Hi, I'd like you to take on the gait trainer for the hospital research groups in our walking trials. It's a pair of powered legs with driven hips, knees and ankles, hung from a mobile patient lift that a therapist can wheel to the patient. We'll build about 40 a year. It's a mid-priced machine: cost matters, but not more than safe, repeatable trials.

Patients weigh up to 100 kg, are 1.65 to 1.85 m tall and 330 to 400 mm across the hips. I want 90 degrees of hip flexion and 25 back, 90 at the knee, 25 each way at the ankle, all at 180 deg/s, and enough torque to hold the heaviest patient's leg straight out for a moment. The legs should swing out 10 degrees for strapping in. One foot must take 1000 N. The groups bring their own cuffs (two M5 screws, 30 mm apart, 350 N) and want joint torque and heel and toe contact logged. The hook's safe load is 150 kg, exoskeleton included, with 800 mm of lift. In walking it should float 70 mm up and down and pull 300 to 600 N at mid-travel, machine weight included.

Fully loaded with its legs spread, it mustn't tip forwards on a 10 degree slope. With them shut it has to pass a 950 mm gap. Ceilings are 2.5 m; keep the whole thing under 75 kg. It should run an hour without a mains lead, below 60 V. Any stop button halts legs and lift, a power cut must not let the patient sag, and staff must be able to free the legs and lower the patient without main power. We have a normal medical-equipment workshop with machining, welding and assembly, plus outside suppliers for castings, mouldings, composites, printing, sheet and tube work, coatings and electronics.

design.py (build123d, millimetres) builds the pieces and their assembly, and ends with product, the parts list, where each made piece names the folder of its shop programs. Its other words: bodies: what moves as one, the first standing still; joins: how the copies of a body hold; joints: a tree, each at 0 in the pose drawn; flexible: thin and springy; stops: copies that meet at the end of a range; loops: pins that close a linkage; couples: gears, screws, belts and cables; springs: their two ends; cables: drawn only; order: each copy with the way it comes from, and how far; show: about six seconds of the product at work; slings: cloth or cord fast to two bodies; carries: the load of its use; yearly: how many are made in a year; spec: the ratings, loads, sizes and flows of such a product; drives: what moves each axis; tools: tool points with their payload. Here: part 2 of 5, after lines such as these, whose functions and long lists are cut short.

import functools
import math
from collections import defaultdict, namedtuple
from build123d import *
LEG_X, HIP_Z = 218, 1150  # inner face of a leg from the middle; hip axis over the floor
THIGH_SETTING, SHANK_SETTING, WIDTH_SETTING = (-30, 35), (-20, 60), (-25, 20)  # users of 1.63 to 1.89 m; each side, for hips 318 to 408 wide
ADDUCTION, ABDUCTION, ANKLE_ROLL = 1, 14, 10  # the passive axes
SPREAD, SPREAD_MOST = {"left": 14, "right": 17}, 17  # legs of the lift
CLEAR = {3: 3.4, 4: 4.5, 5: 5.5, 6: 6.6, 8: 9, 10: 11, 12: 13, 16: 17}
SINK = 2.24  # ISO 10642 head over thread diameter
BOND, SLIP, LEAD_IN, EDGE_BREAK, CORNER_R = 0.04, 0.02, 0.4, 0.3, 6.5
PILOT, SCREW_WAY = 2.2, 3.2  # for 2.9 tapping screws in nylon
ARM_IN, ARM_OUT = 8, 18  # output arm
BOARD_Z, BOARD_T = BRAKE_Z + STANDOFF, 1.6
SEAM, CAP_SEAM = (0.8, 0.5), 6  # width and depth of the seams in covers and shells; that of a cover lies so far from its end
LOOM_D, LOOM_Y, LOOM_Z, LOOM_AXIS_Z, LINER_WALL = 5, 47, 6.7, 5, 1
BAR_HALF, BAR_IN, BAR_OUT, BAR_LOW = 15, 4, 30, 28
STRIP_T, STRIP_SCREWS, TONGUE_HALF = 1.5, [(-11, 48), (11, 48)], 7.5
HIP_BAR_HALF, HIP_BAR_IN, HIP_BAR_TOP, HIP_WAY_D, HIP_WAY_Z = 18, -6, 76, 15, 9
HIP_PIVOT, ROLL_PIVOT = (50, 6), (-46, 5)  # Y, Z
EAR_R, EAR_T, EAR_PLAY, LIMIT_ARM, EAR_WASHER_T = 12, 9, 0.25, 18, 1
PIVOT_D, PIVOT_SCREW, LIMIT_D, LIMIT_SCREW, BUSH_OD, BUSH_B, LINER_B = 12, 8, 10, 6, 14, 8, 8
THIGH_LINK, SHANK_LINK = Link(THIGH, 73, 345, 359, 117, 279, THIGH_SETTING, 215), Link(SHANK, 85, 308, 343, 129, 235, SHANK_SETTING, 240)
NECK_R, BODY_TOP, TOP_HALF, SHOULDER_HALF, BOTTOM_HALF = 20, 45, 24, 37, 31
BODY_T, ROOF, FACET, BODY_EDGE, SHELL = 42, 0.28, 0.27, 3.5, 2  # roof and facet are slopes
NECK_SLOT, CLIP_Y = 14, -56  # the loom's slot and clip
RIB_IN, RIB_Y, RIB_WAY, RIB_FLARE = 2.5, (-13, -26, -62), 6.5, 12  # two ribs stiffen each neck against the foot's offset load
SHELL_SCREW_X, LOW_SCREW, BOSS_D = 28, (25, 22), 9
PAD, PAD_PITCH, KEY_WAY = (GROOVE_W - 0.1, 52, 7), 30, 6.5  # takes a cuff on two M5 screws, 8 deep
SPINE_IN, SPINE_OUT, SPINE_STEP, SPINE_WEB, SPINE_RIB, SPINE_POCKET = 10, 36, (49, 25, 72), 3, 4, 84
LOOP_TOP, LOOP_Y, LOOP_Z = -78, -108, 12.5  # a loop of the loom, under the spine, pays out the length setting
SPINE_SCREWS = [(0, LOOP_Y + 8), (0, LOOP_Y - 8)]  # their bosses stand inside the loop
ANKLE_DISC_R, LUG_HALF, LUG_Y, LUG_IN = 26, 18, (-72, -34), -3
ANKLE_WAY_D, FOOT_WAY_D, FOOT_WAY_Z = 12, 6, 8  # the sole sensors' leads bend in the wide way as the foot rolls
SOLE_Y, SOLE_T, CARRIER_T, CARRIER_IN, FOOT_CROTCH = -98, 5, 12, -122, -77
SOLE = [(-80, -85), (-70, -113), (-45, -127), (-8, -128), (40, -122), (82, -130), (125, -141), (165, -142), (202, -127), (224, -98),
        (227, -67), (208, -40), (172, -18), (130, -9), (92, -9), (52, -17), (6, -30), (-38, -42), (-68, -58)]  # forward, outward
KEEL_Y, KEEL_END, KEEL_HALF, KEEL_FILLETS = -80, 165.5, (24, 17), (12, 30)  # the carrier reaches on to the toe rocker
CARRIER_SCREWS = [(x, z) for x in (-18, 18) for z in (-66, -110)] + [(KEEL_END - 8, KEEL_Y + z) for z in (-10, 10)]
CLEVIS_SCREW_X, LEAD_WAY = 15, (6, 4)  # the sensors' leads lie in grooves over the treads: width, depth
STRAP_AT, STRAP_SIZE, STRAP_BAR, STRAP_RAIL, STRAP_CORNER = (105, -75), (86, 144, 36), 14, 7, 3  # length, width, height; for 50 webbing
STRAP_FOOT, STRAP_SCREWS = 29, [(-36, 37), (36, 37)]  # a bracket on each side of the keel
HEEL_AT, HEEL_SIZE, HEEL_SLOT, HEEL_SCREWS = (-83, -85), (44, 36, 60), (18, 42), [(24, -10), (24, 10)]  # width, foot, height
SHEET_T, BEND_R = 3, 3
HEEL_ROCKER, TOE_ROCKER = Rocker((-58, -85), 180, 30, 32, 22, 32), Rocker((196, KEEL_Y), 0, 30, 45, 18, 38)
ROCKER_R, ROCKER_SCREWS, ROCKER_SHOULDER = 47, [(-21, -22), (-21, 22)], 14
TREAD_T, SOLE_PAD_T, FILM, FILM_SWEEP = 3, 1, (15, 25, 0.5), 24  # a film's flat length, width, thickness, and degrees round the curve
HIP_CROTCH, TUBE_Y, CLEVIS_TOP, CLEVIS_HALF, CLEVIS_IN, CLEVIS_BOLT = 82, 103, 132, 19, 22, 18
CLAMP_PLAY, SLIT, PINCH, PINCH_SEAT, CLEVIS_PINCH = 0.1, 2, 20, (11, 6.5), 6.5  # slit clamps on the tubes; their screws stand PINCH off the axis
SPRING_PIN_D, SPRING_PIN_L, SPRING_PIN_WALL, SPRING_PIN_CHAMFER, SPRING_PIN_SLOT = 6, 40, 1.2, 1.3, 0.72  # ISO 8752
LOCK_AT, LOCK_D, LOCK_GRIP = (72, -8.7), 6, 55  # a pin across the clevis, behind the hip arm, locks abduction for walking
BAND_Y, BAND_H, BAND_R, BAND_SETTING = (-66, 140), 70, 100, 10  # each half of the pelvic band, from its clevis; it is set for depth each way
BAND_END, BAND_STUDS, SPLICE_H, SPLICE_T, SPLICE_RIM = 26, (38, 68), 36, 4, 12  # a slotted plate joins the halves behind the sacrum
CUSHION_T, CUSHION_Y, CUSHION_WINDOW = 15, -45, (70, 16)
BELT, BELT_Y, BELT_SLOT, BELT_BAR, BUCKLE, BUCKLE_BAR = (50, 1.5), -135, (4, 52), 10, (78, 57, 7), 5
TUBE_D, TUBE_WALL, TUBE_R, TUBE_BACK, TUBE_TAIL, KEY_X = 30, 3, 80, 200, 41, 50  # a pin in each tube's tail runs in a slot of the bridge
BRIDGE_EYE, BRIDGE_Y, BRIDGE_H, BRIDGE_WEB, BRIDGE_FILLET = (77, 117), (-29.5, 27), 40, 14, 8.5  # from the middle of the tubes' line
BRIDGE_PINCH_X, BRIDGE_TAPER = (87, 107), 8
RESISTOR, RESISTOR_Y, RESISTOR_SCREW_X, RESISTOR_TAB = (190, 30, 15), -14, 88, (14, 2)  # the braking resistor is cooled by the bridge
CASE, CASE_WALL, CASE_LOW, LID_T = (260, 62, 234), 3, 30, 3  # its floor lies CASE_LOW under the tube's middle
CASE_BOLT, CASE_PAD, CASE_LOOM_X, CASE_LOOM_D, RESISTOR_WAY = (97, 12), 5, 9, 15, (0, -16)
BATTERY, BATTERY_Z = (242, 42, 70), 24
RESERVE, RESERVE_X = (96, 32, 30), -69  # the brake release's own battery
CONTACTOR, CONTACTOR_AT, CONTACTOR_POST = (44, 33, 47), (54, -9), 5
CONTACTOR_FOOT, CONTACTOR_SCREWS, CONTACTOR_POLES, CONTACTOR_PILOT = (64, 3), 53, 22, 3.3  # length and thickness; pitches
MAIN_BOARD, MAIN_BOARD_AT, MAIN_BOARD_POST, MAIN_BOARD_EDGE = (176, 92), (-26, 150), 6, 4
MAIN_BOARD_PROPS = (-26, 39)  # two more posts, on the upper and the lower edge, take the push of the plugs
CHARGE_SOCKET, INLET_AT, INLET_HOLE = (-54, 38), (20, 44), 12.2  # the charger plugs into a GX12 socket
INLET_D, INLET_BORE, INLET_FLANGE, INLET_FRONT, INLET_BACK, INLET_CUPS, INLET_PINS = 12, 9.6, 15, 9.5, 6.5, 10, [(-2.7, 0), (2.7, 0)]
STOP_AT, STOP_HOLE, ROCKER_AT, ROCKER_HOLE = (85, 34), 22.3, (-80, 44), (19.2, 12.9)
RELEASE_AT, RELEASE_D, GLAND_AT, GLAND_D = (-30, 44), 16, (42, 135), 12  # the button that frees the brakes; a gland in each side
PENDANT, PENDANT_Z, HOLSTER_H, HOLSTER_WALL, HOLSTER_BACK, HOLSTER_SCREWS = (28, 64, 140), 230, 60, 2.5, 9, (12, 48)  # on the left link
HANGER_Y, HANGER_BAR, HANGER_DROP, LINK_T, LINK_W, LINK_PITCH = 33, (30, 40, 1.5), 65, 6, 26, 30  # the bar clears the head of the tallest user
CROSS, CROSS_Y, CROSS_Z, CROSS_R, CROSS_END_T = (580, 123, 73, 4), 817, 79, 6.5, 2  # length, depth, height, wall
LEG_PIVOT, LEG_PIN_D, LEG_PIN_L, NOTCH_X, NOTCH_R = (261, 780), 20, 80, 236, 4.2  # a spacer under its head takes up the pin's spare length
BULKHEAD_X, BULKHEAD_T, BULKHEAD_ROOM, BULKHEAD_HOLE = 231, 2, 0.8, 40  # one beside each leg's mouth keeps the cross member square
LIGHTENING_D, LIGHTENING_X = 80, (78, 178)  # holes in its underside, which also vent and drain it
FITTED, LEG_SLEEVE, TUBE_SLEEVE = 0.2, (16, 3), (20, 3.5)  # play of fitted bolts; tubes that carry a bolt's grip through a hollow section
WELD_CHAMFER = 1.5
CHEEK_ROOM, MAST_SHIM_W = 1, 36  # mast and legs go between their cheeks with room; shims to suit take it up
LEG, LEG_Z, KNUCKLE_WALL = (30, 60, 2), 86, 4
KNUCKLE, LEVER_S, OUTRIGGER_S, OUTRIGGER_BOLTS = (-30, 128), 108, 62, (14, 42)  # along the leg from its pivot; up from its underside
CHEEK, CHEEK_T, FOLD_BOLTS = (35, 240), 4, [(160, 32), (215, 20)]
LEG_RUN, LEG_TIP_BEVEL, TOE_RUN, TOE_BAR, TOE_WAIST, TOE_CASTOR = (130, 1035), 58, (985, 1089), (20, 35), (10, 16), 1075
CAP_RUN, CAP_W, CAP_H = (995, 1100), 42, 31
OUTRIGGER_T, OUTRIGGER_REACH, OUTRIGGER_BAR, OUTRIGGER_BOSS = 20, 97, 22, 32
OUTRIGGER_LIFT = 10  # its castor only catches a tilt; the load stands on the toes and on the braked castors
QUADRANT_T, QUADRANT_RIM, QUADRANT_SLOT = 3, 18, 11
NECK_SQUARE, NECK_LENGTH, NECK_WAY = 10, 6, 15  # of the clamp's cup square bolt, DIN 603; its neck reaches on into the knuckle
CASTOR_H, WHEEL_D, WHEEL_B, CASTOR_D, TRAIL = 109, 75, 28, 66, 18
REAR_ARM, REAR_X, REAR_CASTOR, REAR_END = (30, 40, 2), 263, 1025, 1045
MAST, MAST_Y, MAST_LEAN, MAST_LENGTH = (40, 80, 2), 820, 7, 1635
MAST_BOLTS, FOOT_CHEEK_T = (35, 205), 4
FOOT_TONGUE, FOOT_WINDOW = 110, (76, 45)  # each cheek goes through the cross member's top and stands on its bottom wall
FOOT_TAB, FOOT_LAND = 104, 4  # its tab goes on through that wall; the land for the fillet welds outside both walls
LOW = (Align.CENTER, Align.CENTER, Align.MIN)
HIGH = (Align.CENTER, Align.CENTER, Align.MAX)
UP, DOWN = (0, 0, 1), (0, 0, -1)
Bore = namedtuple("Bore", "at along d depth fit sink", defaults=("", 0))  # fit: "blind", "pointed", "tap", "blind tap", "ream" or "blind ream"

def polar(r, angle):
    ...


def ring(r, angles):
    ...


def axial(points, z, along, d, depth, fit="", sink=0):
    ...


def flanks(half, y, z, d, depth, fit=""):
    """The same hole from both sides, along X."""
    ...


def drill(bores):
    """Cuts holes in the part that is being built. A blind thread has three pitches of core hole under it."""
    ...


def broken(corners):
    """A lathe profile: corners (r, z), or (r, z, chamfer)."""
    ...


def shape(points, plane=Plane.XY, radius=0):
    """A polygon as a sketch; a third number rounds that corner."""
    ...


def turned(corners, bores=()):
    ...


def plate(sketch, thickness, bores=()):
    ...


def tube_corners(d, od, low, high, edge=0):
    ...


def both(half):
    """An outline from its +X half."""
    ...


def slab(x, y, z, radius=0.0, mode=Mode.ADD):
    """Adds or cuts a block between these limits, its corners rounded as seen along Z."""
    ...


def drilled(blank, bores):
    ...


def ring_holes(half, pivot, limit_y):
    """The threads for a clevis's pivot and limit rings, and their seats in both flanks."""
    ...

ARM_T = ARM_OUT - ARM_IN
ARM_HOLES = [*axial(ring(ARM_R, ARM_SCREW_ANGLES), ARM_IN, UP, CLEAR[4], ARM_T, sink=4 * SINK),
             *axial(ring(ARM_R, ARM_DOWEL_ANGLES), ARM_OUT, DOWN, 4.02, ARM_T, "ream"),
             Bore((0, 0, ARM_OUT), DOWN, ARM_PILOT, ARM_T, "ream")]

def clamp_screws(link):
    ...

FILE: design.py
def spine_holes(link):
    return [*ARM_HOLES, *axial(SPINE_SCREWS, LOOP_Z, UP, SCREW_WAY, SPINE_WEB),
            *axial(clamp_screws(link), SPINE_OUT, DOWN, CLEAR[6], SPINE_OUT - BAR_OUT)]


def add_ribs(half, way_end):
    """The two ribs on a neck's inner face. The loom runs between them, and their mouth flares as far as it bends."""
    top, waist, end = RIB_Y
    with BuildSketch(Plane.XY.offset(RIB_IN)) as ribs:
        add(shape(both([(half, end), (half, top)])))
        add(shape(both([(RIB_WAY, way_end, RIB_WAY - 0.1), (RIB_WAY, waist), (RIB_FLARE, top), (RIB_FLARE, 0)])), mode=Mode.SUBTRACT)
    extrude(ribs.sketch, ARM_IN - RIB_IN, dir=UP)


def spine_blank(link):  # the core of a link: output arm, ribbed beam, and the channel in which the slide is set
    end, channel = SHELL + 2 - link.bottom, link.bar - link.setting[0] + 8 - link.length
    across = (-NECK_R, NECK_R)
    with BuildPart() as part:
        with Locations((0, 0, ARM_IN)):
            Cylinder(NECK_R, ARM_T, align=LOW)
        slab(across, (RIB_Y[2], 0), (ARM_IN, ARM_OUT))
        add_ribs(NECK_R - SHELL - 0.3, end)
        slab(across, (end, 0), (SPINE_IN, ARM_OUT))
        slab(across, (end, -SPINE_STEP[0]), (ARM_OUT, SPINE_STEP[1]))
        slab(across, (end, -SPINE_STEP[2]), (SPINE_STEP[1], SPINE_OUT))
        slab((SPINE_RIB - NECK_R, NECK_R - SPINE_RIB), (channel + 6, -SPINE_POCKET), (LOOP_Z + SPINE_WEB, SPINE_OUT), CORNER_R, Mode.SUBTRACT)
        slab(across, (end, LOOP_TOP), (SPINE_IN, LOOP_Z), mode=Mode.SUBTRACT)
        slab((-BAR_HALF - 0.05, BAR_HALF + 0.05), (end - 10, channel), (0, BAR_OUT), CORNER_R, Mode.SUBTRACT)
    return part.part


def make_thigh_spine():
    return drilled(spine_blank(THIGH_LINK), spine_holes(THIGH_LINK))


def make_shank_spine():
    return drilled(spine_blank(SHANK_LINK), spine_holes(SHANK_LINK))


def link_outline(link, inset):
    with BuildSketch() as sketch:
        add(shape(both([(BOTTOM_HALF, -link.bottom), (SHOULDER_HALF, -link.shoulder), (TOP_HALF, -BODY_TOP)])))
        offset(amount=-BODY_EDGE, kind=Kind.INTERSECTION)
        if inset < BODY_EDGE:
            offset(amount=BODY_EDGE - inset)
    return sketch.sketch


@functools.cache
def link_body(link, inset):
    """The faceted body of a thigh or shank: flat inside, a roof outside, and a kite that slopes to the neck."""
    flank = Vector(link.bottom - link.shoulder, BOTTOM_HALF - SHOULDER_HALF).normalized()
    with BuildPart() as part:
        with BuildSketch(Plane.XY.offset(BODY_EDGE)):
            add(link_outline(link, BODY_EDGE))
        extrude(amount=2 * BODY_T)
        faces = [((s * SHOULDER_HALF, -link.shoulder, BODY_T), (s * ROOF * flank.X, ROOF * flank.Y, 1))
                 for s in (1, -1)] + [((0, -link.shoulder, BODY_T), (0, FACET, 1))]
        for at, normal in faces:
            split(bisect_by=Plane(at, z_dir=normal).offset(-BODY_EDGE), keep=Keep.BOTTOM)
        offset(amount=BODY_EDGE - inset, kind=Kind.ARC)
    return part.part


def shell_screws(link):
    return [(s * x, y) for s in (1, -1) for x, y in ((SHELL_SCREW_X, -link.screws), (LOW_SCREW[0], LOW_SCREW[1] - link.bottom))]


def add_shell(link, keep):
    """One half of the body's skin, with its screw bosses and the mouth for the slide."""
    add(link_body(link, 0))
    add(link_body(link, SHELL), mode=Mode.SUBTRACT)
    with Locations(*[(x, y, 1) for x, y in shell_screws(link)]):
        Cylinder(BOSS_D / 2, BODY_T - 0.6, align=LOW)
    split(bisect_by=Plane.XY.offset(ARM_OUT), keep=keep)
    with BuildSketch(Plane.XY.offset(ARM_OUT)) as seam:
        add(link_outline(link, -SEAM[1]))
        add(link_outline(link, SEAM[1]), mode=Mode.SUBTRACT)
    extrude(seam.sketch, SEAM[0] / 2, both=True, mode=Mode.SUBTRACT)
    slab((-BAR_HALF - 0.4, BAR_HALF + 0.4), (-link.bottom - 1, BODY_EDGE + 1 - link.bottom), (SHELL, BAR_OUT + 0.4), mode=Mode.SUBTRACT)


def inner_shell(link):
    with BuildPart() as neck:
        with BuildSketch():
            Circle(NECK_R)
            Rectangle(2 * NECK_R, BODY_TOP + 2 * BODY_EDGE, align=(Align.CENTER, Align.MAX))
        extrude(amount=ARM_IN)
        fillet(neck.edges().group_by(Axis.Z)[0].filter_by(lambda e: e.center().Y > -BODY_TOP), 3)
    with BuildPart() as part:
        add_shell(link, Keep.BOTTOM)
        add(neck.part)
        slab((-TONGUE_HALF, TONGUE_HALF), (-link.tongue, 2 * BODY_EDGE - link.bottom), (0, SHELL), 3)  # over the drawn-out groove
        with BuildSketch(Plane.XY.offset(SHELL)):  # the loom crosses the axis under the neck's cap
            Circle(NECK_R - SHELL)
            Rectangle(2 * (NECK_R - SHELL), BODY_TOP + 10, align=(Align.CENTER, Align.MAX))
        extrude(amount=ARM_IN, mode=Mode.SUBTRACT)
        slab((-2 * NECK_R, 2 * NECK_R), (-NECK_SLOT, 2 * NECK_R), (SHELL, ARM_IN), mode=Mode.SUBTRACT)  # open as far round as the joint bends
        slab((-NECK_R - 0.3, NECK_R + 0.3), (-BODY_TOP - 10, 0), (ARM_IN, ARM_OUT), mode=Mode.SUBTRACT)
        with Locations(*[(x, y, 1) for x, y in SPINE_SCREWS]):
            Cylinder(4, LOOP_Z - 1, align=LOW)
        for s in (1, -1):  # a clip grips the loom below the joint
            slab(sorted((s * (LOOM_D / 2 - 0.15), s * (LOOM_D / 2 + 2))), (CLIP_Y - 3, CLIP_Y + 3), (1, ARM_IN - 0.3), 0.8)
        slab((-PAD[0] / 2 - 0.4, PAD[0] / 2 + 0.4), (-link.pad - PAD[1] / 2 - 0.4, -link.pad + PAD[1] / 2 + 0.4), (0, SHELL), 2.4, Mode.SUBTRACT)
        drill([*axial(shell_screws(link), 0, UP, 6, ARM_OUT - 4), *axial(shell_screws(link), 0, UP, SCREW_WAY, ARM_OUT),
               *axial(SPINE_SCREWS, LOOP_Z, DOWN, PILOT, 8)])
    return part.part


def outer_shell(link):
    with BuildPart() as part:
        add_shell(link, Keep.TOP)
        drill(axial(shell_screws(link), ARM_OUT, UP, PILOT, 12))
        drill(axial(clamp_screws(link), SPINE_OUT, UP, KEY_WAY, BODY_T))  # for the key that sets the length
    return part.part


def make_thigh_inner_shell():
    return inner_shell(THIGH_LINK)


def make_thigh_outer_shell():
    return outer_shell(THIGH_LINK)


def make_shank_inner_shell():
    return inner_shell(SHANK_LINK)


def make_shank_outer_shell():
    return outer_shell(SHANK_LINK)


# ================================================================ Clevises and feet
def ankle_arm_blank():
    with BuildPart() as part:
        with BuildSketch(Plane.XY.offset(ARM_IN)) as neck:
            Circle(ANKLE_DISC_R)
            add(shape(both([(LUG_HALF, LUG_Y[0], 3), (LUG_HALF, 0)])))
            fillet(neck.vertices().filter_by_position(Axis.Y, -ANKLE_DISC_R, -1), CORNER_R)
        extrude(amount=ARM_T)
        add_ribs(LUG_HALF, LUG_Y[1])
        slab((-LUG_HALF, LUG_HALF), LUG_Y, (LUG_IN, ARM_IN), 3)
    return part.part


ANKLE_THREADS, ANKLE_SEATS = ring_holes(LUG_HALF, ROLL_PIVOT, ROLL_PIVOT[0] - LIMIT_ARM)
ANKLE_WAY = Bore((0, LUG_Y[0], ROLL_PIVOT[1]), (0, 1, 0), ANKLE_WAY_D, LUG_Y[1] - LUG_Y[0] + 2, "pointed")


def make_ankle_arm():
    return drilled(ankle_arm_blank(), [*ARM_HOLES, ANKLE_WAY, *ANKLE_THREADS, *ANKLE_SEATS])


def add_clevis(half, pivot, outline, crotch, limits):
    """A fork along X. Each ear has an arc in which the limit ring runs; its ends are the stops."""
    reach, short = half + EAR_PLAY + EAR_T, math.degrees(0.17 / LIMIT_ARM)
    with BuildSketch(Plane.YZ) as side:
        add(shape(outline))
        with Locations(pivot):
            Circle(EAR_R)
        with BuildLine(mode=Mode.PRIVATE) as arc:
            CenterArc(pivot, LIMIT_ARM, limits[0] + short, limits[1] - limits[0] - 2 * short)
        SlotArc(arc.wire(), LIMIT_D + 0.4, mode=Mode.SUBTRACT)
    extrude(side.sketch, reach, both=True)
    slab((-half - EAR_PLAY, half + EAR_PLAY), sorted((crotch, 2 * pivot[0] - crotch)), (-50, 50), mode=Mode.SUBTRACT)


HIP_REACH, FOOT_REACH = (half + EAR_PLAY + EAR_T for half in (HIP_BAR_HALF, LUG_HALF))
SOLE_UNDER = SOLE_Y - SOLE_T


def hip_clevis_blank():
    y, z = HIP_PIVOT
    outer = [(y, z + EAR_R), (y + 8, z + EAR_R, 10), (HIP_CROTCH + 4, z + CLEVIS_HALF, 10), (CLEVIS_TOP, z + CLEVIS_HALF, 3)]
    inner = [(CLEVIS_TOP, z - CLEVIS_IN, 3), (LOCK_AT[0] - 3, z - CLEVIS_IN, 8), (y + 5, z - EAR_R, 10), (y, z - EAR_R)]
    with BuildPart() as part:
        add_clevis(HIP_BAR_HALF, HIP_PIVOT, outer + inner, HIP_CROTCH, (-ABDUCTION, ADDUCTION))
        drill([Bore((HIP_REACH, TUBE_Y, z), (-1, 0, 0), TUBE_D + CLAMP_PLAY, 2 * HIP_REACH)])
    return part.part


def pinch_holes(points, near, middle, far):
    """For the screws of a clamp, along Z: seats and ways in the near jaw, threads in the far one."""
    return [*axial(points, near, UP, *PINCH_SEAT, "flat"), *axial(points, near, UP, CLEAR[6], middle - near - SLIT / 2, "blind"),
            *axial(points, far, DOWN, 6, far - middle - SLIT / 2, "tap")]


CLEVIS_FACES, CLEVIS_ROW = (HIP_PIVOT[1] - CLEVIS_IN, HIP_PIVOT[1] + CLEVIS_HALF), TUBE_Y + PINCH
CLEVIS_PINCHES, CLEVIS_BOLTS = ([(s * x, CLEVIS_ROW) for s in (1, -1)] for x in (CLEVIS_PINCH, CLEVIS_BOLT))
HIP_CLEVIS_HOLES = [Bore((HIP_REACH, *HIP_PIVOT), (-1, 0, 0), BUSH_OD, 2 * HIP_REACH, "ream"),
                    Bore((HIP_REACH, *LOCK_AT), (-1, 0, 0), LOCK_D, 2 * HIP_REACH, "ream"),
                    Bore((0, HIP_CROTCH, HIP_PIVOT[1]), (0, 1, 0), HIP_WAY_D, 14, sink=HIP_WAY_D + 2 * LEAD_IN),
                    Bore((0, TUBE_Y, CLEVIS_FACES[1]), DOWN, SPRING_PIN_D, CLEVIS_HALF + CLEVIS_IN),
                    *pinch_holes(CLEVIS_PINCHES, CLEVIS_FACES[0], HIP_PIVOT[1], CLEVIS_FACES[1]),
                    *axial(CLEVIS_BOLTS, CLEVIS_FACES[0], UP, 6, 13.5, "blind tap"), *axial(CLEVIS_BOLTS, CLEVIS_FACES[1], DOWN, 6, 12, "blind tap")]


def make_hip_clevis():  # two screws draw its slit shut on the tube, and a spring pin clocks it; band and link have screws of their own
    with BuildPart() as part:
        add(hip_clevis_blank())
        slab((-HIP_REACH, HIP_REACH), (TUBE_Y, CLEVIS_TOP), (HIP_PIVOT[1] - SLIT / 2, HIP_PIVOT[1] + SLIT / 2), mode=Mode.SUBTRACT)
        drill(HIP_CLEVIS_HOLES)
    return part.part


def make_lock_pin():  # shank, knob and button; its two balls are left off
    r, tip = (LOCK_D - 0.06) / 2, -LOCK_GRIP - 7
    return turned([(0, tip), (r, tip, 0.9), (r, 0), (5, 0), (5, 9), (8, 13), (8, 17, 1), (3, 17), (3, 20, 0.6), (0, 20)])


def foot_clevis_blank():
    y, z = ROLL_PIVOT
    with BuildPart() as part:
        add_clevis(LUG_HALF, ROLL_PIVOT, [(y, z - EAR_R), (y, z + EAR_R), (SOLE_UNDER, z + EAR_R), (SOLE_UNDER, z - EAR_R)], FOOT_CROTCH,
                   (180 - ANKLE_ROLL, 180))
    return part.part


CLEVIS_SCREWS = [(s * CLEVIS_SCREW_X, ROLL_PIVOT[1]) for s in (1, -1)]
FOOT_CLEVIS_HOLES = [Bore((FOOT_REACH, *ROLL_PIVOT), (-1, 0, 0), BUSH_OD, 2 * FOOT_REACH, "ream"),
                     Bore((0, SOLE_UNDER, FOOT_WAY_Z), (0, 1, 0), FOOT_WAY_D, FOOT_CROTCH - SOLE_UNDER),
                     *[Bore((x, SOLE_UNDER, z), (0, 1, 0), 8, 16, "blind tap") for x, z in CLEVIS_SCREWS]]


def make_foot_clevis():
    return drilled(foot_clevis_blank(), FOOT_CLEVIS_HOLES)


# Flat foot pieces are drawn with x forward and y outward. The footplate is turned over for the other foot.
STRAP_POINTS = [(STRAP_AT[0] + x, STRAP_AT[1] + s * y) for x, y in STRAP_SCREWS for s in (1, -1)]
HEEL_POINTS = [(HEEL_AT[0] + x, HEEL_AT[1] + y) for x, y in HEEL_SCREWS]
ROCKER_POINTS = [(r.at[0] + polar(x, r.turn)[0], r.at[1] + y) for r in (HEEL_ROCKER, TOE_ROCKER) for x, y in ROCKER_SCREWS]
FOOTPLATE_HOLES = axial(CARRIER_SCREWS + STRAP_POINTS + HEEL_POINTS + ROCKER_POINTS, 0, UP, 4, SOLE_T, "tap")


def sole_outline():
    with BuildSketch() as sketch:
        with BuildLine():
            Spline(*SOLE, periodic=True)
        make_face()
    return sketch.sketch


def make_footplate():
    return plate(sole_outline(), SOLE_T, FOOTPLATE_HOLES)


def make_sole_pad():
    return plate(sole_outline(), SOLE_PAD_T)


def carrier_holes(s):
    return [*axial([(s * x, y) for x, y in CARRIER_SCREWS], 0, UP, CLEAR[4], CARRIER_T, sink=4 * SINK),
            *axial(CLEVIS_SCREWS, 0, UP, CLEAR[8], CARRIER_T, sink=8 * SINK), Bore((0, FOOT_WAY_Z, CARRIER_T), DOWN, FOOT_WAY_D, CARRIER_T)]


def carrier_outline():
    (root, tip), outer = KEEL_HALF, ROLL_PIVOT[1] + EAR_R
    keel = [(FOOT_REACH, KEEL_Y - root, KEEL_FILLETS[0]), (KEEL_END, KEEL_Y - tip, 3), (KEEL_END, KEEL_Y + tip, 3),
            (FOOT_REACH, KEEL_Y + root, KEEL_FILLETS[1])]
    return shape([(FOOT_REACH, outer, 2), (-FOOT_REACH, outer, 2), (-FOOT_REACH, CARRIER_IN, 8), (FOOT_REACH, CARRIER_IN, 4), *keel])


def carrier_blank(s):
    half, depth, heel = LEAD_WAY[0] / 2, LEAD_WAY[1], HEEL_ROCKER.at[1]
    with BuildPart() as part:
        extrude(carrier_outline(), CARRIER_T, dir=UP)
        for x, y in (((-half, half), (heel - half, FOOT_WAY_Z + half + 1)), ((-2 * FOOT_REACH, half), (heel - half, heel + half)),
                     ((-half, 2 * KEEL_END), (KEEL_Y - half, KEEL_Y + half))):
            slab(x, y, (0, depth), half - 0.1, Mode.SUBTRACT)
        if s < 0:
            mirror(about=Plane.YZ, mode=Mode.REPLACE)
    return part.part


def make_sole_carrier():  # the left one; its keel carries the push-off from the toe rocker to the clevis
    return drilled(carrier_blank(1), carrier_holes(1))


def make_right_sole_carrier():
    return drilled(carrier_blank(-1), carrier_holes(-1))


def bent_section(corners, plane):
    """The section of a bent strip, from the corners of its inner face; the metal lies to the right of them."""
    with BuildSketch(plane) as sketch:
        with BuildLine():
            inner = FilletPolyline(*corners, radius=BEND_R)
            offset(inner, amount=SHEET_T, side=Side.RIGHT)
        make_face()
    return sketch.sketch


def make_strap_bracket():
    length, width, height = STRAP_SIZE
    with BuildPart() as part:
        extrude(bent_section([(STRAP_FOOT, 0), (width / 2, 0), (width / 2, height)], Plane.YZ), length / 2, both=True)
        fillet(part.edges().filter_by(Axis.Y).group_by(Axis.Z)[-1], STRAP_CORNER)
        extrude(shape(both([(length / 2 - STRAP_BAR, -10), (length / 2 - STRAP_BAR, height - STRAP_RAIL, STRAP_CORNER)]), Plane.XZ), width, both=True,
                mode=Mode.SUBTRACT)
        drill(axial(STRAP_SCREWS, 0, DOWN, CLEAR[4], SHEET_T))
    return part.part


def heel_openings():
    width, _, height = HEEL_SIZE
    with BuildSketch() as sketch:
        with Locations((0, height - 4 - HEEL_SLOT[1] / 2)):
            RectangleRounded(*HEEL_SLOT, 2)
        with Locations((width / 2 - 5, height), (5 - width / 2, height)):  # notches that catch the heel strap
            Rectangle(3, 8)
    return sketch.sketch


def make_heel_upright():
    width, foot, height = HEEL_SIZE
    with BuildPart() as part:
        extrude(bent_section([(0, height), (0, 0), (foot, 0)], Plane.XZ), width / 2, both=True)
        extrude(Plane.YZ * heel_openings(), SHEET_T, dir=(-1, 0, 0), mode=Mode.SUBTRACT)
        drill(axial(HEEL_SCREWS, 0, DOWN, CLEAR[4], SHEET_T))
    return part.part


# The foot lands on a rocker under the heel and leaves from one under the toes. They are drawn from the start of the curve, under the footplate.
def round_curve(under, sweep):
    """The point that lies so far under the rocker's curve, so many degrees round it."""
    x, z = polar(ROCKER_R + under, sweep - 90)
    return x, z + ROCKER_R - CARRIER_T


def rocker_layer(flat, sweep, upper, lower):
    """The section of a layer between two depths under the rocker's face."""
    with BuildSketch(Plane.XZ) as sketch:
        with BuildLine():
            Polyline(round_curve(upper, 0), (-flat, -CARRIER_T - upper), (-flat, -CARRIER_T - lower), round_curve(lower, 0))
            for under in (upper, lower):
                ThreePointArc(*[round_curve(under, a) for a in (0, sweep / 2, sweep)])
            Line(round_curve(upper, sweep), round_curve(lower, sweep))
        make_face()
    return sketch.sketch


def rocker_plan(rocker, reach):
    side = [(-rocker.flat, rocker.half, 3), (-ROCKER_SHOULDER, rocker.half), (-2, rocker.tongue), (reach, rocker.tongue)]
    return shape([(x, -y, *r) for x, y, *r in side] + side[::-1])


def rocker_block(rocker):
    flat, width, thickness = FILM
    with BuildPart() as part:
        extrude(rocker_plan(rocker, round_curve(0, rocker.sweep)[0]), CARRIER_T, dir=DOWN)
        extrude(rocker_layer(rocker.flat, 60, 0, CARRIER_T), rocker.half, both=True, mode=Mode.SUBTRACT)
        extrude(rocker_layer(flat + 0.5, FILM_SWEEP + 0.6, -thickness, 1), width / 2 + 0.5, both=True, mode=Mode.SUBTRACT)  # bed of the film
        slab((-rocker.flat, -flat), (-LEAD_WAY[0] / 2, LEAD_WAY[0] / 2), (-CARRIER_T, LEAD_WAY[1] - CARRIER_T), mode=Mode.SUBTRACT)
        drill(axial(ROCKER_SCREWS, -CARRIER_T, UP, CLEAR[4], CARRIER_T, sink=4 * SINK))
    return part.part


def make_toe_rocker():
    return rocker_block(TOE_ROCKER)


def make_heel_rocker():  # it bears on the heel upright's foot, and covers its screws
    (width, foot, _), back = HEEL_SIZE, HEEL_ROCKER.at[0] - HEEL_AT[0]
    with BuildPart() as part:
        add(rocker_block(HEEL_ROCKER))
        slab((back - foot - 0.5, back + SHEET_T), (-width, width), (-SHEET_T, 0), mode=Mode.SUBTRACT)
        drill(axial([(back - x, y) for x, y in HEEL_SCREWS], -SHEET_T, DOWN, 9, 2.8))
    return part.part


def tread(rocker):  # bonded to the rocker all round the film, so that no shear passes through it
    with BuildPart() as part:
        extrude(rocker_layer(rocker.flat, rocker.sweep, 0, TREAD_T), rocker.half, both=True)
        extrude(rocker_plan(rocker, ROCKER_R), CARRIER_T + TREAD_T, dir=DOWN, mode=Mode.INTERSECT)
    return part.part


def make_toe_tread():
    return tread(TOE_ROCKER)


def make_heel_tread():
    return tread(HEEL_ROCKER)


def make_mid_tread():  # it reaches under the clevis, where the leg's weight comes down
    return plate(carrier_outline(), TREAD_T)


def make_sole_sensor():
    with BuildPart() as part:
        extrude(rocker_layer(FILM[0], FILM_SWEEP, -FILM[2], 0), FILM[1] / 2, both=True)
    return part.part


# ================================================================ Pelvis
TUBE_X, TUBE_Z = LEG_X + HIP_PIVOT[1], HIP_Z + TUBE_Y


def pelvis_path(s):
    return [(s * TUBE_X, -HIP_REACH, 0), (s * TUBE_X, TUBE_BACK, 0), (s * TUBE_TAIL, TUBE_BACK, 0)]


def pelvis_tube_holes(s):
    """They lie inside the clevis and in the idle tail. The span that carries the hip's torque has none: the loom leaves by the open end."""
    return [Bore((s * (TUBE_X + TUBE_D / 2), 0, 0), (-s, 0, 0), SPRING_PIN_D, TUBE_D), Bore((s * TUBE_X, 0, -TUBE_D / 2), UP, HIP_WAY_D, 8),
            Bore((s * KEY_X, TUBE_BACK + TUBE_D / 2, 0), (0, -1, 0), SPRING_PIN_D, TUBE_D)]


def bent_tube(corners, radius, d, wall, bores=()):
    with BuildPart() as part:
        with BuildLine() as path:
            FilletPolyline(*corners, radius=radius)
        with BuildSketch(Plane(corners[0], z_dir=Vector(corners[1]) - Vector(corners[0]))):
            Circle(d / 2)
            Circle(d / 2 - wall, mode=Mode.SUBTRACT)
        sweep(path=path.wire())
        drill(bores)
    return part.part


def make_pelvis_tube():  # the left one
    return bent_tube(pelvis_path(1), TUBE_R, TUBE_D, TUBE_WALL, pelvis_tube_holes(1))


def make_right_pelvis_tube():
    return bent_tube(pelvis_path(-1), TUBE_R, TUBE_D, TUBE_WALL, pelvis_tube_holes(-1))


BRIDGE_PINCHES = [(s * x, PINCH) for s in (1, -1) for x in BRIDGE_PINCH_X]
RESISTOR_SCREWS = [(s * RESISTOR_SCREW_X, RESISTOR_Y) for s in (1, -1)]
BRIDGE_BORES = flanks(BRIDGE_EYE[1], 0, 0, TUBE_D + CLAMP_PLAY, BRIDGE_EYE[1] - BRIDGE_EYE[0] + BRIDGE_FILLET)
BRIDGE_HOLES = [*pinch_holes(BRIDGE_PINCHES, -BRIDGE_H / 2, 0, BRIDGE_H / 2), *axial(RESISTOR_SCREWS, -BRIDGE_H / 2, UP, 4, 7.5, "blind tap"),
                *[Bore((s * CASE_BOLT[0], BRIDGE_Y[1], CASE_BOLT[1]), (0, -1, 0), 6, 11, "blind tap") for s in (1, -1)]]


def bridge_blank():
    (inner, outer), (front, back) = BRIDGE_EYE, BRIDGE_Y
    half = [(inner, front, 20), (outer, front + BRIDGE_TAPER, 2), (outer, back, 2), (inner, back, 2), (inner, front + BRIDGE_WEB, BRIDGE_FILLET)]
    with BuildPart() as part:
        extrude(shape(both(half)), BRIDGE_H / 2, both=True)
    return part.part


def key_slots():  # their ends stop the width setting
    with BuildSketch() as sketch:
        with Locations(*[(s * (KEY_X + sum(WIDTH_SETTING) / 2), 0) for s in (1, -1)]):
            SlotOverall(WIDTH_SETTING[1] - WIDTH_SETTING[0] + SPRING_PIN_D + 0.1, SPRING_PIN_D + 0.4)
    return sketch.sketch


def make_pelvis_bridge():  # the two tubes slide in its slit eyes to set the hips' width; its solid web passes the torque from one to the other
    with BuildPart() as part:
        add(bridge_blank())
        extrude(Plane.XZ * key_slots(), -BRIDGE_Y[0], mode=Mode.SUBTRACT)
        slab((-BRIDGE_EYE[1], BRIDGE_EYE[1]), (0, BRIDGE_Y[1]), (-SLIT / 2, SLIT / 2), mode=Mode.SUBTRACT)
        drill(BRIDGE_BORES + BRIDGE_HOLES)
    return part.part


def make_braking_resistor():  # drawn from its seat
    (length, width, height), (tab, thickness) = RESISTOR, RESISTOR_TAB
    with BuildPart() as part:
        Box(length, width, thickness, align=HIGH)
        Box(length - 2 * tab, width, height, align=HIGH)
        with Locations((0, 0, -height)), GridLocations(0, 4, 1, 6):
            Box(length, 2, 1.5, align=LOW, mode=Mode.SUBTRACT)
        drill(axial([(x, 0) for x, _ in RESISTOR_SCREWS], 0, DOWN, CLEAR[4], thickness))
    return part.part


BAND_X, BAND_Z = TUBE_X - CLEVIS_IN - SHEET_T, TUBE_Z + PINCH  # the band's inner face; its middle
BAND_HOLES = [Bore((x, BAND_Y[1] + SHEET_T, 0), (0, -1, 0), 6, SHEET_T) for x in BAND_STUDS]


def add_hoop(inset, thickness, front):
    """A strip round one side of the pelvis to its back, so far inside the band's inner face. It is turned over for the other side."""
    with BuildSketch() as hoop:
        for d, over, mode in ((thickness - inset, 0, Mode.ADD), (-inset, 1, Mode.SUBTRACT)):
            x, y = BAND_END - over, front - over
            add(shape([(x, y), (BAND_X + d, y), (BAND_X + d, BAND_Y[1] + d, BAND_R + d), (x, BAND_Y[1] + d)]), mode=mode)
    extrude(hoop.sketch, BAND_H / 2, both=True)


def band_openings():
    with BuildSketch() as sketch:
        with Locations((CLEVIS_BOLT, 0), (-CLEVIS_BOLT, 0)):
            SlotCenterToCenter(2 * BAND_SETTING, CLEAR[6])
        with Locations((BAND_Y[0] + BELT_BAR + BELT_SLOT[0] / 2, 0)):
            RectangleRounded(*BELT_SLOT, 1)
    return sketch.sketch

def cushion_openings():  # for the key of the band's bolts
    with BuildSketch() as sketch:
        SlotOverall(*CUSHION_WINDOW)
    return sketch.sketch


def make_pelvic_band():  # with its belt it holds the user's hips on the drives' axes, and takes their reaction into him
    with BuildPart() as part:
        add_hoop(0, SHEET_T, BAND_Y[0])
        extrude(Plane.YZ * band_openings(), TUBE_X, mode=Mode.SUBTRACT)
        drill(BAND_HOLES)
    return part.part


def make_band_splice():  # fast to the left half; the right half's studs run in its slot
    near, far = (-x - 2 * setting for x, setting in zip(BAND_STUDS, WIDTH_SETTING))
    ends = (far - SPLICE_RIM, BAND_STUDS[1] + SPLICE_RIM)
    with BuildPart() as part:
        slab(ends, (-SPLICE_H / 2, SPLICE_H / 2), (0, SPLICE_T), 8)
        with BuildSketch():
            with Locations(((near + far) / 2, 0)):
                SlotCenterToCenter(near - far, CLEAR[6])
        extrude(amount=SPLICE_T, mode=Mode.SUBTRACT)
        drill(axial([(x, 0) for x in BAND_STUDS], 0, UP, CLEAR[6], SPLICE_T))
    return part.part


def make_pelvic_cushion():
    with BuildPart() as part:
        add_hoop(CUSHION_T, CUSHION_T, CUSHION_Y)
        extrude(Plane.YZ * cushion_openings(), TUBE_X, mode=Mode.SUBTRACT)
    return part.part


def make_belt_strap():  # one loop round the band's end, one round the buckle's bar
    (width, thickness), x = BELT, BAND_X + SHEET_T / 2
    bars = (((x, BAND_Y[0] + BELT_BAR / 2), (SHEET_T, BELT_BAR)), (((BUCKLE[0] - BUCKLE_BAR) / 2, BELT_Y), (BUCKLE_BAR, BUCKLE[2])))
    with BuildPart() as part:
        with BuildSketch():
            with BuildLine():
                FilletPolyline((x, BAND_Y[0]), (x, BELT_Y), (BUCKLE[0] / 2, BELT_Y), radius=60)
                offset(amount=thickness / 2)
            make_face()
            for at, (across, along) in bars:
                with Locations(at):
                    RectangleRounded(across + 2 * thickness, along + 2 * thickness, thickness)
                    Rectangle(across, along, mode=Mode.SUBTRACT)
        extrude(amount=width / 2, both=True)
    return part.part


def make_belt_buckle():  # drawn shut, as one
    length, width, thickness = BUCKLE
    with BuildPart() as part:
        with BuildSketch(Plane.XZ):
            RectangleRounded(length, width, 3)
            with Locations(*[(s * (length / 2 - BUCKLE_BAR - BELT_SLOT[0] / 2), 0) for s in (1, -1)]):
                Rectangle(BELT_SLOT[0], BELT[0] + 1, mode=Mode.SUBTRACT)
            with Locations((0, 0.62 * width), (0, -0.62 * width)):  # bays for the fingers
                Ellipse(13, 15, mode=Mode.SUBTRACT)
        extrude(amount=thickness / 2, both=True)
    return part.part


# The pendant's holster is drawn from the link's outer face, at the pendant's foot; the pendant is drawn about its own axis.
PENDANT_X = HOLSTER_BACK + PENDANT[0] / 2 + 0.5


def make_pendant_holster():
    depth, half = PENDANT[0] + 1, PENDANT[1] / 2 + 0.5
    with BuildPart() as part:
        slab((HOLSTER_BACK - HOLSTER_WALL, HOLSTER_BACK + depth + HOLSTER_WALL), (-half - HOLSTER_WALL, half + HOLSTER_WALL),
             (-HOLSTER_WALL, HOLSTER_H), 8)
        slab((0, HOLSTER_BACK), (-LINK_W / 2, LINK_W / 2), (-HOLSTER_WALL, HOLSTER_H))
        slab((HOLSTER_BACK, HOLSTER_BACK + depth), (-half, half), (0, HOLSTER_H), 8 - HOLSTER_WALL, Mode.SUBTRACT)
        slab((PENDANT_X - 7, 2 * PENDANT_X), (-7, 7), (-HOLSTER_WALL, HOLSTER_H), mode=Mode.SUBTRACT)  # for the lead
        drill([Bore((0, 0, z), (1, 0, 0), PILOT, HOLSTER_BACK - 1) for z in HOLSTER_SCREWS])
    return part.part


def make_pendant():
    depth, width, height = PENDANT
    with BuildPart() as part:
        slab((-depth / 2, depth / 2), (-width / 2, width / 2), (0, height), 7)
        Cylinder(5, 18, align=HIGH)
        slab((depth / 2 - 1, depth), (-22, 22), (height - 42, height - 10), mode=Mode.SUBTRACT)  # display
        with Locations(Plane((depth / 2, 0, height - 62), x_dir=REAR, z_dir=(1, 0, 0))):
            with GridLocations(16, 16, 3, 2):  # keys
                Cylinder(5.5, 2)
        drill([Bore((0, 0, height), DOWN, 16, 10)])
    return part.part


def make_pendant_stop():
    return turned([(0, -10), (8, -10), (8, 0), (10, 0), (10, 6), (6, 6), (6, 11), (15, 11), (15, 22, 3), (0, 22)])


# The case is drawn from the back of the pelvis bridge: y rearward, z up.
CASE_TOP, LID_Y = CASE[2] - CASE_LOW, CASE[1]
LID_SCREWS = [(s * (CASE[0] / 2 - 7), z) for s in (1, -1) for z in (7 - CASE_LOW, CASE_TOP - 7)]
MAIN_BOARD_HOLES = [(s * (MAIN_BOARD[0] / 2 - MAIN_BOARD_EDGE), t * (MAIN_BOARD[1] / 2 - MAIN_BOARD_EDGE)) for s in (1, -1) for t in (1, -1)]
MAIN_BOARD_HOLES += [(x, t * (MAIN_BOARD[1] / 2 - MAIN_BOARD_EDGE)) for x, t in zip(MAIN_BOARD_PROPS, (1, -1))]
MAIN_BOARD_POSTS = [(MAIN_BOARD_AT[0] - x, MAIN_BOARD_AT[1] + z) for x, z in MAIN_BOARD_HOLES]
CASE_BOLTS = [(s * CASE_BOLT[0], CASE_BOLT[1]) for s in (1, -1)]
CASE_WAYS = [(CASE_LOOM_X, 0), (-CASE_LOOM_X, 0), RESISTOR_WAY]
CONTACTOR_POSTS = [(CONTACTOR_AT[0] + s * CONTACTOR_SCREWS / 2, CONTACTOR_AT[1]) for s in (1, -1)]
CASE_FLOOR, CONTACTOR_Y = CASE_WALL - CASE_LOW, CASE_WALL + CONTACTOR_POST
REAR = (0, 1, 0)


def case_outline(inset, y):
    return shape(both([(CASE[0] / 2 - inset, inset - CASE_LOW), (CASE[0] / 2 - inset, CASE_TOP - inset)]), Plane.XZ.offset(-y), 12 - inset)


def make_back_case():
    with BuildPart() as part:
        extrude(case_outline(0, 0), LID_Y, dir=REAR)
        fillet(part.edges().group_by(Axis.Y)[0], 3)
        extrude(case_outline(CASE_WALL, CASE_WALL), LID_Y, dir=REAR, mode=Mode.SUBTRACT)
        with Locations(*[Plane((x, 2, z), z_dir=REAR) for x, z in LID_SCREWS]):
            Cylinder(5, LID_Y - 2, align=LOW)
        with Locations(*[Plane((x, CASE_WALL, z), z_dir=REAR) for x, z in MAIN_BOARD_POSTS]):
            Cylinder(3.5, MAIN_BOARD_POST, align=LOW)
        for points, r, top in ((CASE_BOLTS, 8, CASE_PAD), (CONTACTOR_POSTS, 5, CONTACTOR_Y)):
            with Locations(*[Plane((x, CASE_WALL, z), z_dir=REAR) for x, z in points]):
                Cylinder(r, top - CASE_WALL, align=LOW)
        roof = CASE_FLOOR + RESERVE[2] + 0.3  # the reserve's bay
        slab((RESERVE_X - 15, RESERVE_X + 30), (CASE_WALL, RESERVE[1]), (roof, roof + 2))
        for s in (1, -1):
            slab(sorted(RESERVE_X + s * (RESERVE[0] / 2 + d) for d in (0.3, 2.3)), (CASE_WALL, RESERVE[1]), (CASE_FLOOR - 1, roof - 5))
            for z in (BATTERY_Z - 3.3, BATTERY_Z + BATTERY[2] + 0.3):  # shelves for the battery
                slab((s * 75 - 12, s * 75 + 12), (CASE_WALL, BATTERY[1]), (z, z + 3))
            slab(sorted((s * (BATTERY[0] / 2 + 0.3), s * (CASE[0] / 2 - 1))), (CASE_WALL, BATTERY[1]), (BATTERY_Z + 30, BATTERY_Z + 33))
        drill([*[Bore((x, CONTACTOR_Y, z), (0, -1, 0), CONTACTOR_PILOT, 7) for x, z in CONTACTOR_POSTS],
               *[Bore((x, LID_Y, z), (0, -1, 0), PILOT, 14) for x, z in LID_SCREWS],
               *[Bore((x, CASE_WALL + MAIN_BOARD_POST, z), (0, -1, 0), PILOT, 7) for x, z in MAIN_BOARD_POSTS],
               *[Bore((*at, CASE_TOP), DOWN, d, CASE_WALL) for at, d in ((STOP_AT, STOP_HOLE), (INLET_AT, INLET_HOLE), (RELEASE_AT, RELEASE_D + 0.3))],
               *flanks(CASE[0] / 2, *GLAND_AT, GLAND_D + 0.3, CASE_WALL),
               *[Bore((x, 0, z), REAR, d, CASE_PAD) for points, d in ((CASE_BOLTS, CLEAR[6]), (CASE_WAYS, CASE_LOOM_D)) for x, z in points]])
        with Locations((*ROCKER_AT, CASE_TOP)):
            Box(*ROCKER_HOLE, CASE_WALL, align=HIGH, mode=Mode.SUBTRACT)
    return part.part


def make_back_lid():
    with BuildPart() as part:
        extrude(case_outline(0, LID_Y), LID_T, dir=REAR)
        chamfer(part.edges().group_by(Axis.Y)[-1], 1.5)
        for s in (1, -1):  # ribs that hold the battery down
            slab((s * 90 - 1.5, s * 90 + 1.5), (CASE_WALL + BATTERY[1], LID_Y), (BATTERY_Z + 5, BATTERY_Z + BATTERY[2] - 5))
        slab((RESERVE_X - 1.5, RESERVE_X + 1.5), (CASE_WALL + RESERVE[1], LID_Y), (CASE_FLOOR + 3, CASE_FLOOR + RESERVE[2] - 3))
        with Locations(*[(MAIN_BOARD_AT[0] + x, LID_Y, MAIN_BOARD_AT[1]) for x in range(-50, 51, 10)]):  # vents
            Box(3, 4 * LID_T, 36, mode=Mode.SUBTRACT)
        drill([Bore((x, LID_Y, z), REAR, SCREW_WAY, LID_T) for x, z in LID_SCREWS])
    return part.part


def make_main_board():
    return plate(shape(both([(MAIN_BOARD[0] / 2, -MAIN_BOARD[1] / 2), (MAIN_BOARD[0] / 2, MAIN_BOARD[1] / 2)])), BOARD_T,
                 axial(MAIN_BOARD_HOLES, 0, UP, 3.2, BOARD_T))


def make_contactor():  # foot, sealed body, and the wall between its two poles
    length, width, height = CONTACTOR
    with BuildPart() as part:
        slab((-CONTACTOR_FOOT[0] / 2, CONTACTOR_FOOT[0] / 2), (-7, 7), (0, CONTACTOR_FOOT[1]), 5)
        slab((-length / 2, length / 2), (-width / 2, width / 2), (0, height - 1), 3)
        Box(2, width - 4, height + 6, align=LOW)
        with GridLocations(CONTACTOR_POLES, 0, 2, 1):
            Cylinder(5, height, align=LOW)
        with GridLocations(CONTACTOR_SCREWS, 0, 2, 1):
            Hole(CLEAR[4] / 2)
    return part.part


def make_stop_button():  # head, collar and threaded barrel
    return turned([(0, -10), (11, -10), (11, 0), (14.75, 0), (14.75, 11, 1), (9, 11), (9, 20), (20, 20), (20, 39, 5), (0, 39)])


def make_stop_contacts():  # fixing ring and contact blocks
    with BuildPart() as part:
        Cylinder(14.5, 9, align=HIGH)
        slab((-15, 15), (-19, 19), (-44, -9), 2)
        Cylinder(11, 8, align=HIGH, mode=Mode.SUBTRACT)
    return part.part


def make_inlet_shell():
    with BuildPart() as part:
        r, bore, flange = INLET_D / 2, INLET_BORE / 2, INLET_FLANGE / 2
        revolve(shape(broken([(bore, -INLET_BACK), (r, -INLET_BACK), (r, -2), (flange, -2), (flange, 0), (r, 0), (r, INLET_FRONT, 0.4),
                              (bore, INLET_FRONT)]), Plane.XZ), Axis.Z)
        with Locations((0, bore, 0)):  # for the plug's key
            Box(2.2, 1.2, INLET_FRONT + 1, align=LOW, mode=Mode.SUBTRACT)
    return part.part


def make_inlet_insert():
    return turned(tube_corners(0, INLET_BORE - 0.06, -INLET_BACK, 1), axial(INLET_PINS, 1, DOWN, 1.06, INLET_BACK + 1))


def make_inlet_pins():
    with BuildPart() as part:
        with Locations(*INLET_PINS):
            add(turned([(0, 3 - INLET_CUPS), (0.32, 3 - INLET_CUPS), (0.32, -INLET_CUPS), (0.5, -INLET_CUPS), (0.5, INLET_FRONT - 2, 0.2),
                        (0, INLET_FRONT - 2)]))
    return part.part


def make_release_button():
    r = RELEASE_D / 2
    return turned([(0, -33), (r - 3, -33), (r - 3, -26), (r - 1, -26), (r - 1, -15), (r, -15), (r, 0), (r + 1, 0), (r + 1, 2, 0.8), (r - 2, 2),
                   (r - 2, 2.3), (0, 2.3)])


def make_gland():
    r = GLAND_D / 2
    return drilled(hexagon(15, 3.5, [(0, -8), (r, -8), (r, 5.5), (8.4, 5.5), (8.4, 16), (r, 22), (0, 22)]), axial([(0, 0)], -8, UP, 6.5, 30))


def flat_nut(d, flats, height):
    with BuildPart() as part:
        with BuildSketch():
            RegularPolygon(flats / 2, 6, major_radius=False)
            Circle(d / 2, mode=Mode.SUBTRACT)
        extrude(amount=height)
    return part.part


def liner(hole, length):
    """A length of soft tube, bonded in a hole through which a cable passes."""
    return turned(tube_corners(hole - 2 * LINER_WALL, hole - BOND, 0, length))


def make_rocker_switch():
    with BuildPart() as part:
        Box(19, 12.7, 11, align=HIGH)
        Box(7.8, 4.8, 17, align=HIGH)
        Box(21, 15, 2, align=LOW)
        extrude(shape([(-8, 2), (8, 2), (8, 5), (-8, 2.5)], Plane.XZ), 5, both=True)
    return part.part


# ================================================================ Lift
# Leg pieces are drawn from the leg's pivot: x along it, z up from its underside. Plates are drawn flat, as they are cut.
CROSS_TOP, CROSS_BACK = CROSS_Z + CROSS[2], CROSS_Y + CROSS[1] / 2


def box_section(width, height, wall, plane, radius=None):
    with BuildSketch(plane) as sketch:
        RectangleRounded(width, height, radius or wall + 1)
        RectangleRounded(width - 2 * wall, height - 2 * wall, (radius or wall + 1) - wall, mode=Mode.SUBTRACT)
    return sketch.sketch


CROSS_HOLES = axial([(s * LEG_PIVOT[0], LEG_PIVOT[1] - CROSS_Y) for s in (1, -1)], CROSS[2] / 2, DOWN, LEG_PIN_D + FITTED, CROSS[2])
NOTCH_DEPTH = 7.5
LIGHTENING_AT = [(s * x, 0) for s in (1, -1) for x in LIGHTENING_X]


def cheek_slots(run, plane=Plane.XY):  # for the mast's cheeks; the welds fill their round ends
    with BuildSketch(plane) as sketch:
        with GridLocations(MAST[0] + CHEEK_ROOM + FOOT_CHEEK_T, 0, 2, 1):
            SlotCenterToCenter(run, FOOT_CHEEK_T + FITTED, rotation=90)
    return sketch.sketch


def make_cross_member():
    length, depth, height, wall = CROSS
    with BuildPart() as part:
        extrude(box_section(depth, height, wall, Plane.YZ, CROSS_R), length / 2, both=True)
        for s in (1, -1):  # mouths for the legs
            extrude(shape([(s * NOTCH_X, wall - height / 2, NOTCH_R), (s * length, wall - height / 2), (s * length, height / 2 - wall),
                           (s * NOTCH_X, height / 2 - wall, NOTCH_R)], Plane.XZ.offset(depth / 2)),
                    NOTCH_DEPTH, dir=REAR, mode=Mode.SUBTRACT)
        for run, z in ((FOOT_TONGUE, height / 2), (FOOT_TAB, -height / 2)):
            extrude(cheek_slots(run, Plane.XY.offset(z)), CROSS_R, both=True, mode=Mode.SUBTRACT)
        drill(CROSS_HOLES + axial(LIGHTENING_AT, -height / 2, UP, LIGHTENING_D, wall))
    return part.part


def make_bulkhead():  # welded all round from the cross member's open end
    _, depth, height, wall = CROSS
    with BuildPart() as part:
        with BuildSketch():
            RectangleRounded(depth - 2 * wall - BULKHEAD_ROOM, height - 2 * wall - BULKHEAD_ROOM, CROSS_R - wall + BULKHEAD_ROOM)
            Circle(BULKHEAD_HOLE / 2, mode=Mode.SUBTRACT)
        extrude(amount=BULKHEAD_T)
    return part.part


def make_cross_end():
    return plate(shape(both([(CROSS[1] / 2, -CROSS[2] / 2), (CROSS[1] / 2, CROSS[2] / 2)]), radius=CROSS_R), CROSS_END_T)


def make_quadrant():  # the ends of its slot stop the leg
    half, rim = SPREAD_MOST / 2, QUADRANT_RIM
    with BuildPart() as part:
        with BuildSketch():
            with Locations((0, 0), *ring(LEVER_S, (-half, 0, half))):
                Circle(rim)
            make_hull()
            Circle((LEG_PIN_D + FITTED) / 2, mode=Mode.SUBTRACT)
            for a in (half, -half):
                with Locations(Pos(*polar(LEVER_S, a)) * Rot(0, 0, a)):
                    Rectangle(QUADRANT_SLOT, NECK_SQUARE + 0.6, mode=Mode.SUBTRACT)
            with BuildLine():
                CenterArc((0, 0), LEVER_S + QUADRANT_SLOT / 2, -half, SPREAD_MOST)
                CenterArc((0, 0), LEVER_S - QUADRANT_SLOT / 2, -half, SPREAD_MOST)
                for a in (half, -half):
                    Line(polar(LEVER_S + QUADRANT_SLOT / 2, a), polar(LEVER_S - QUADRANT_SLOT / 2, a))
            make_face(mode=Mode.SUBTRACT)
        extrude(amount=QUADRANT_T)
    return part.part


def sleeve_seats(bores):
    """Each end of these holes gets a chamfer for its sleeve's weld, which is dressed flush."""
    ends = [end for b in bores for end in (b, b._replace(at=tuple(Vector(b.at) + Vector(b.along) * b.depth), along=tuple(-Vector(b.along))))]
    return [b._replace(depth=b.depth / 2, sink=b.d + 2 * WELD_CHAMFER) for b in ends]


REAR_ARM_HOLES = sleeve_seats([Bore((0, REAR_CASTOR - CROSS_BACK, REAR_ARM[1] / 2), DOWN, TUBE_SLEEVE[0] + FITTED, REAR_ARM[1])])


def make_rear_arm():
    with BuildPart() as part:
        extrude(box_section(*REAR_ARM, Plane.XZ), REAR_END - CROSS_BACK, dir=REAR)
        drill(REAR_ARM_HOLES)
    return part.part


def across(points, half, d):
    """Holes through a leg piece, from side to side."""
    return [Bore((x, half, z), (0, -1, 0), d, 2 * half) for x, z in points]


KNUCKLE_BOLTS = [(OUTRIGGER_S, z) for z in OUTRIGGER_BOLTS]
KNUCKLE_HOLES = [Bore((0, 0, LEG[1]), DOWN, LEG_PIN_D + FITTED, LEG[1]), Bore((LEVER_S, 0, LEG[1]), DOWN, 10 + FITTED, LEG[1]),
                 Bore((LEVER_S, 0, 0), UP, NECK_WAY, KNUCKLE_WALL),
                 *sleeve_seats(across(KNUCKLE_BOLTS, LEG[0] / 2, LEG_SLEEVE[0] + FITTED))]


def make_knuckle():
    with BuildPart() as part:
        extrude(box_section(*LEG[:2], KNUCKLE_WALL, Plane((KNUCKLE[0], 0, LEG[1] / 2), x_dir=REAR, z_dir=(1, 0, 0))), KNUCKLE[1] - KNUCKLE[0])
        drill(KNUCKLE_HOLES)
    return part.part


LEG_SLEEVE_HOLES = [Bore((0, 0, 0), UP, 10 + FITTED, LEG[0])]


def make_leg_sleeve():
    return turned(tube_corners(0, LEG_SLEEVE[0], 0, LEG[0]), LEG_SLEEVE_HOLES)


def make_tube_sleeve():  # for the mast and the rear arms
    return turned(tube_corners(TUBE_SLEEVE[0] - 2 * TUBE_SLEEVE[1], TUBE_SLEEVE[0], 0, MAST[0]))


LEG_CHEEK_HOLES = axial(KNUCKLE_BOLTS + FOLD_BOLTS, 0, UP, 10 + FITTED, CHEEK_T)


def cheek_plate(start, end, thickness):
    """A length of the cheek's outline, with its bolt holes."""
    outline = [(CHEEK[0], 1, 3), (CHEEK[1], 1, 4), (CHEEK[1], 38, 8), (FOLD_BOLTS[0][0], 52, 20), (KNUCKLE[1], 52), (KNUCKLE[1] - 20, LEG[1] - 4),
               (CHEEK[0], LEG[1] - 4, 3)]
    with BuildPart() as part:
        extrude(shape(outline), thickness, dir=UP)
        slab((start, end), (0, LEG[1]), (0, thickness), mode=Mode.INTERSECT)
        drill(LEG_CHEEK_HOLES)
    return part.part


def make_leg_cheek():
    return cheek_plate(*CHEEK, CHEEK_T)


def make_cheek_packer():  # welded in under the inner cheek, it gives the leg its room
    return cheek_plate(CHEEK[0], KNUCKLE[1], CHEEK_ROOM)


def make_leg_shim():
    return cheek_plate(LEG_RUN[0] + 5, CHEEK[1], CHEEK_ROOM)


LEG_TUBE_HOLES = sleeve_seats(across(FOLD_BOLTS, LEG[0] / 2, LEG_SLEEVE[0] + FITTED))


def make_leg_tube():
    with BuildPart() as part:
        extrude(box_section(*LEG, Plane((LEG_RUN[0], 0, LEG[1] / 2), x_dir=REAR, z_dir=(1, 0, 0))), LEG_RUN[1] - LEG_RUN[0])
        split(bisect_by=Plane((LEG_RUN[1], 0, LEG[1]), z_dir=(polar(1, LEG_TIP_BEVEL)[0], 0, -polar(1, LEG_TIP_BEVEL)[1])), keep=Keep.BOTTOM)
        drill(LEG_TUBE_HOLES)
    return part.part


TOE_UNDER = CASTOR_H - LEG_Z
TOE_BAR_HOLES = [Bore((TOE_CASTOR, TOE_UNDER, TOE_BAR[0] / 2), REAR, 12, TOE_BAR[1], "tap")]


def toe_bar_outline():
    (start, end), top, boss = TOE_RUN, TOE_UNDER + TOE_BAR[1], TOE_CASTOR - 14
    return shape([(start, top - TOE_WAIST[0], 2), (boss, top - TOE_WAIST[1], 6), (boss, TOE_UNDER), (end, TOE_UNDER), (end, top), (start, top)])


def make_toe_bar():
    return plate(toe_bar_outline(), TOE_BAR[0], TOE_BAR_HOLES)


def make_toe_cap():
    top = LEG[1] + 4
    with BuildPart() as part:
        extrude(shape([(CAP_RUN[0], -CAP_W / 2, 6), (CAP_RUN[1], -CAP_W / 2, 14), (CAP_RUN[1], CAP_W / 2, 14), (CAP_RUN[0], CAP_W / 2, 6)],
                      Plane.XY.offset(top - CAP_H)), CAP_H, dir=UP)
        fillet(part.edges().group_by(Axis.Z)[-1], 5)
        slab((CAP_RUN[0] - 1, LEG_RUN[1] + 1), (-LEG[0] / 2 - 0.3, LEG[0] / 2 + 0.3), (0, LEG[1]), mode=Mode.SUBTRACT)
        slab((LEG_RUN[1], TOE_RUN[1] + 0.5), (-TOE_BAR[0] / 2 - 0.3, TOE_BAR[0] / 2 + 0.3), (0, TOE_UNDER + TOE_BAR[1]), mode=Mode.SUBTRACT)
        extrude(shape([(CAP_RUN[0] - 1, top - CAP_H - 1), (CAP_RUN[0] + 28, top - CAP_H - 1), (CAP_RUN[0] + 14, top - 20),
                       (CAP_RUN[0] - 1, top - 20)], Plane.XZ), CAP_W, both=True, mode=Mode.SUBTRACT)
    return part.part


OUTRIGGER_FOOT, OUTRIGGER_UNDER = LEG[0] / 2 + CHEEK_T, TOE_UNDER + OUTRIGGER_LIFT
OUTRIGGER_HOLES = [*[Bore((OUTRIGGER_FOOT, z, OUTRIGGER_T / 2), (1, 0, 0), 10, 18.5, "blind tap") for z in OUTRIGGER_BOLTS],
                   Bore((OUTRIGGER_REACH, OUTRIGGER_UNDER, OUTRIGGER_T / 2), REAR, 12, 17, "blind tap")]


def outrigger_outline():
    top = OUTRIGGER_UNDER + OUTRIGGER_BOSS
    under, tip = top - OUTRIGGER_BAR, OUTRIGGER_REACH + 14
    return shape([(OUTRIGGER_FOOT, 2), (OUTRIGGER_FOOT + 28, 2, 4), (OUTRIGGER_FOOT + 28, under, 6), (OUTRIGGER_REACH - 14, under, 8),
                  (OUTRIGGER_REACH - 14, OUTRIGGER_UNDER), (tip, OUTRIGGER_UNDER), (tip, top, 26), (OUTRIGGER_FOOT + 28, top, 60),
                  (OUTRIGGER_FOOT, LEG[1])])


def make_outrigger():
    return plate(outrigger_outline(), OUTRIGGER_T, OUTRIGGER_HOLES)


def make_castor_stem(length):
    return turned([(0, 90), (8, 90), (8, 98), (28, 98), (28, 103, 2), (14, 103), (14, CASTOR_H), (6, CASTOR_H), (6, CASTOR_H + length, 0.8),
                   (0, CASTOR_H + length)])
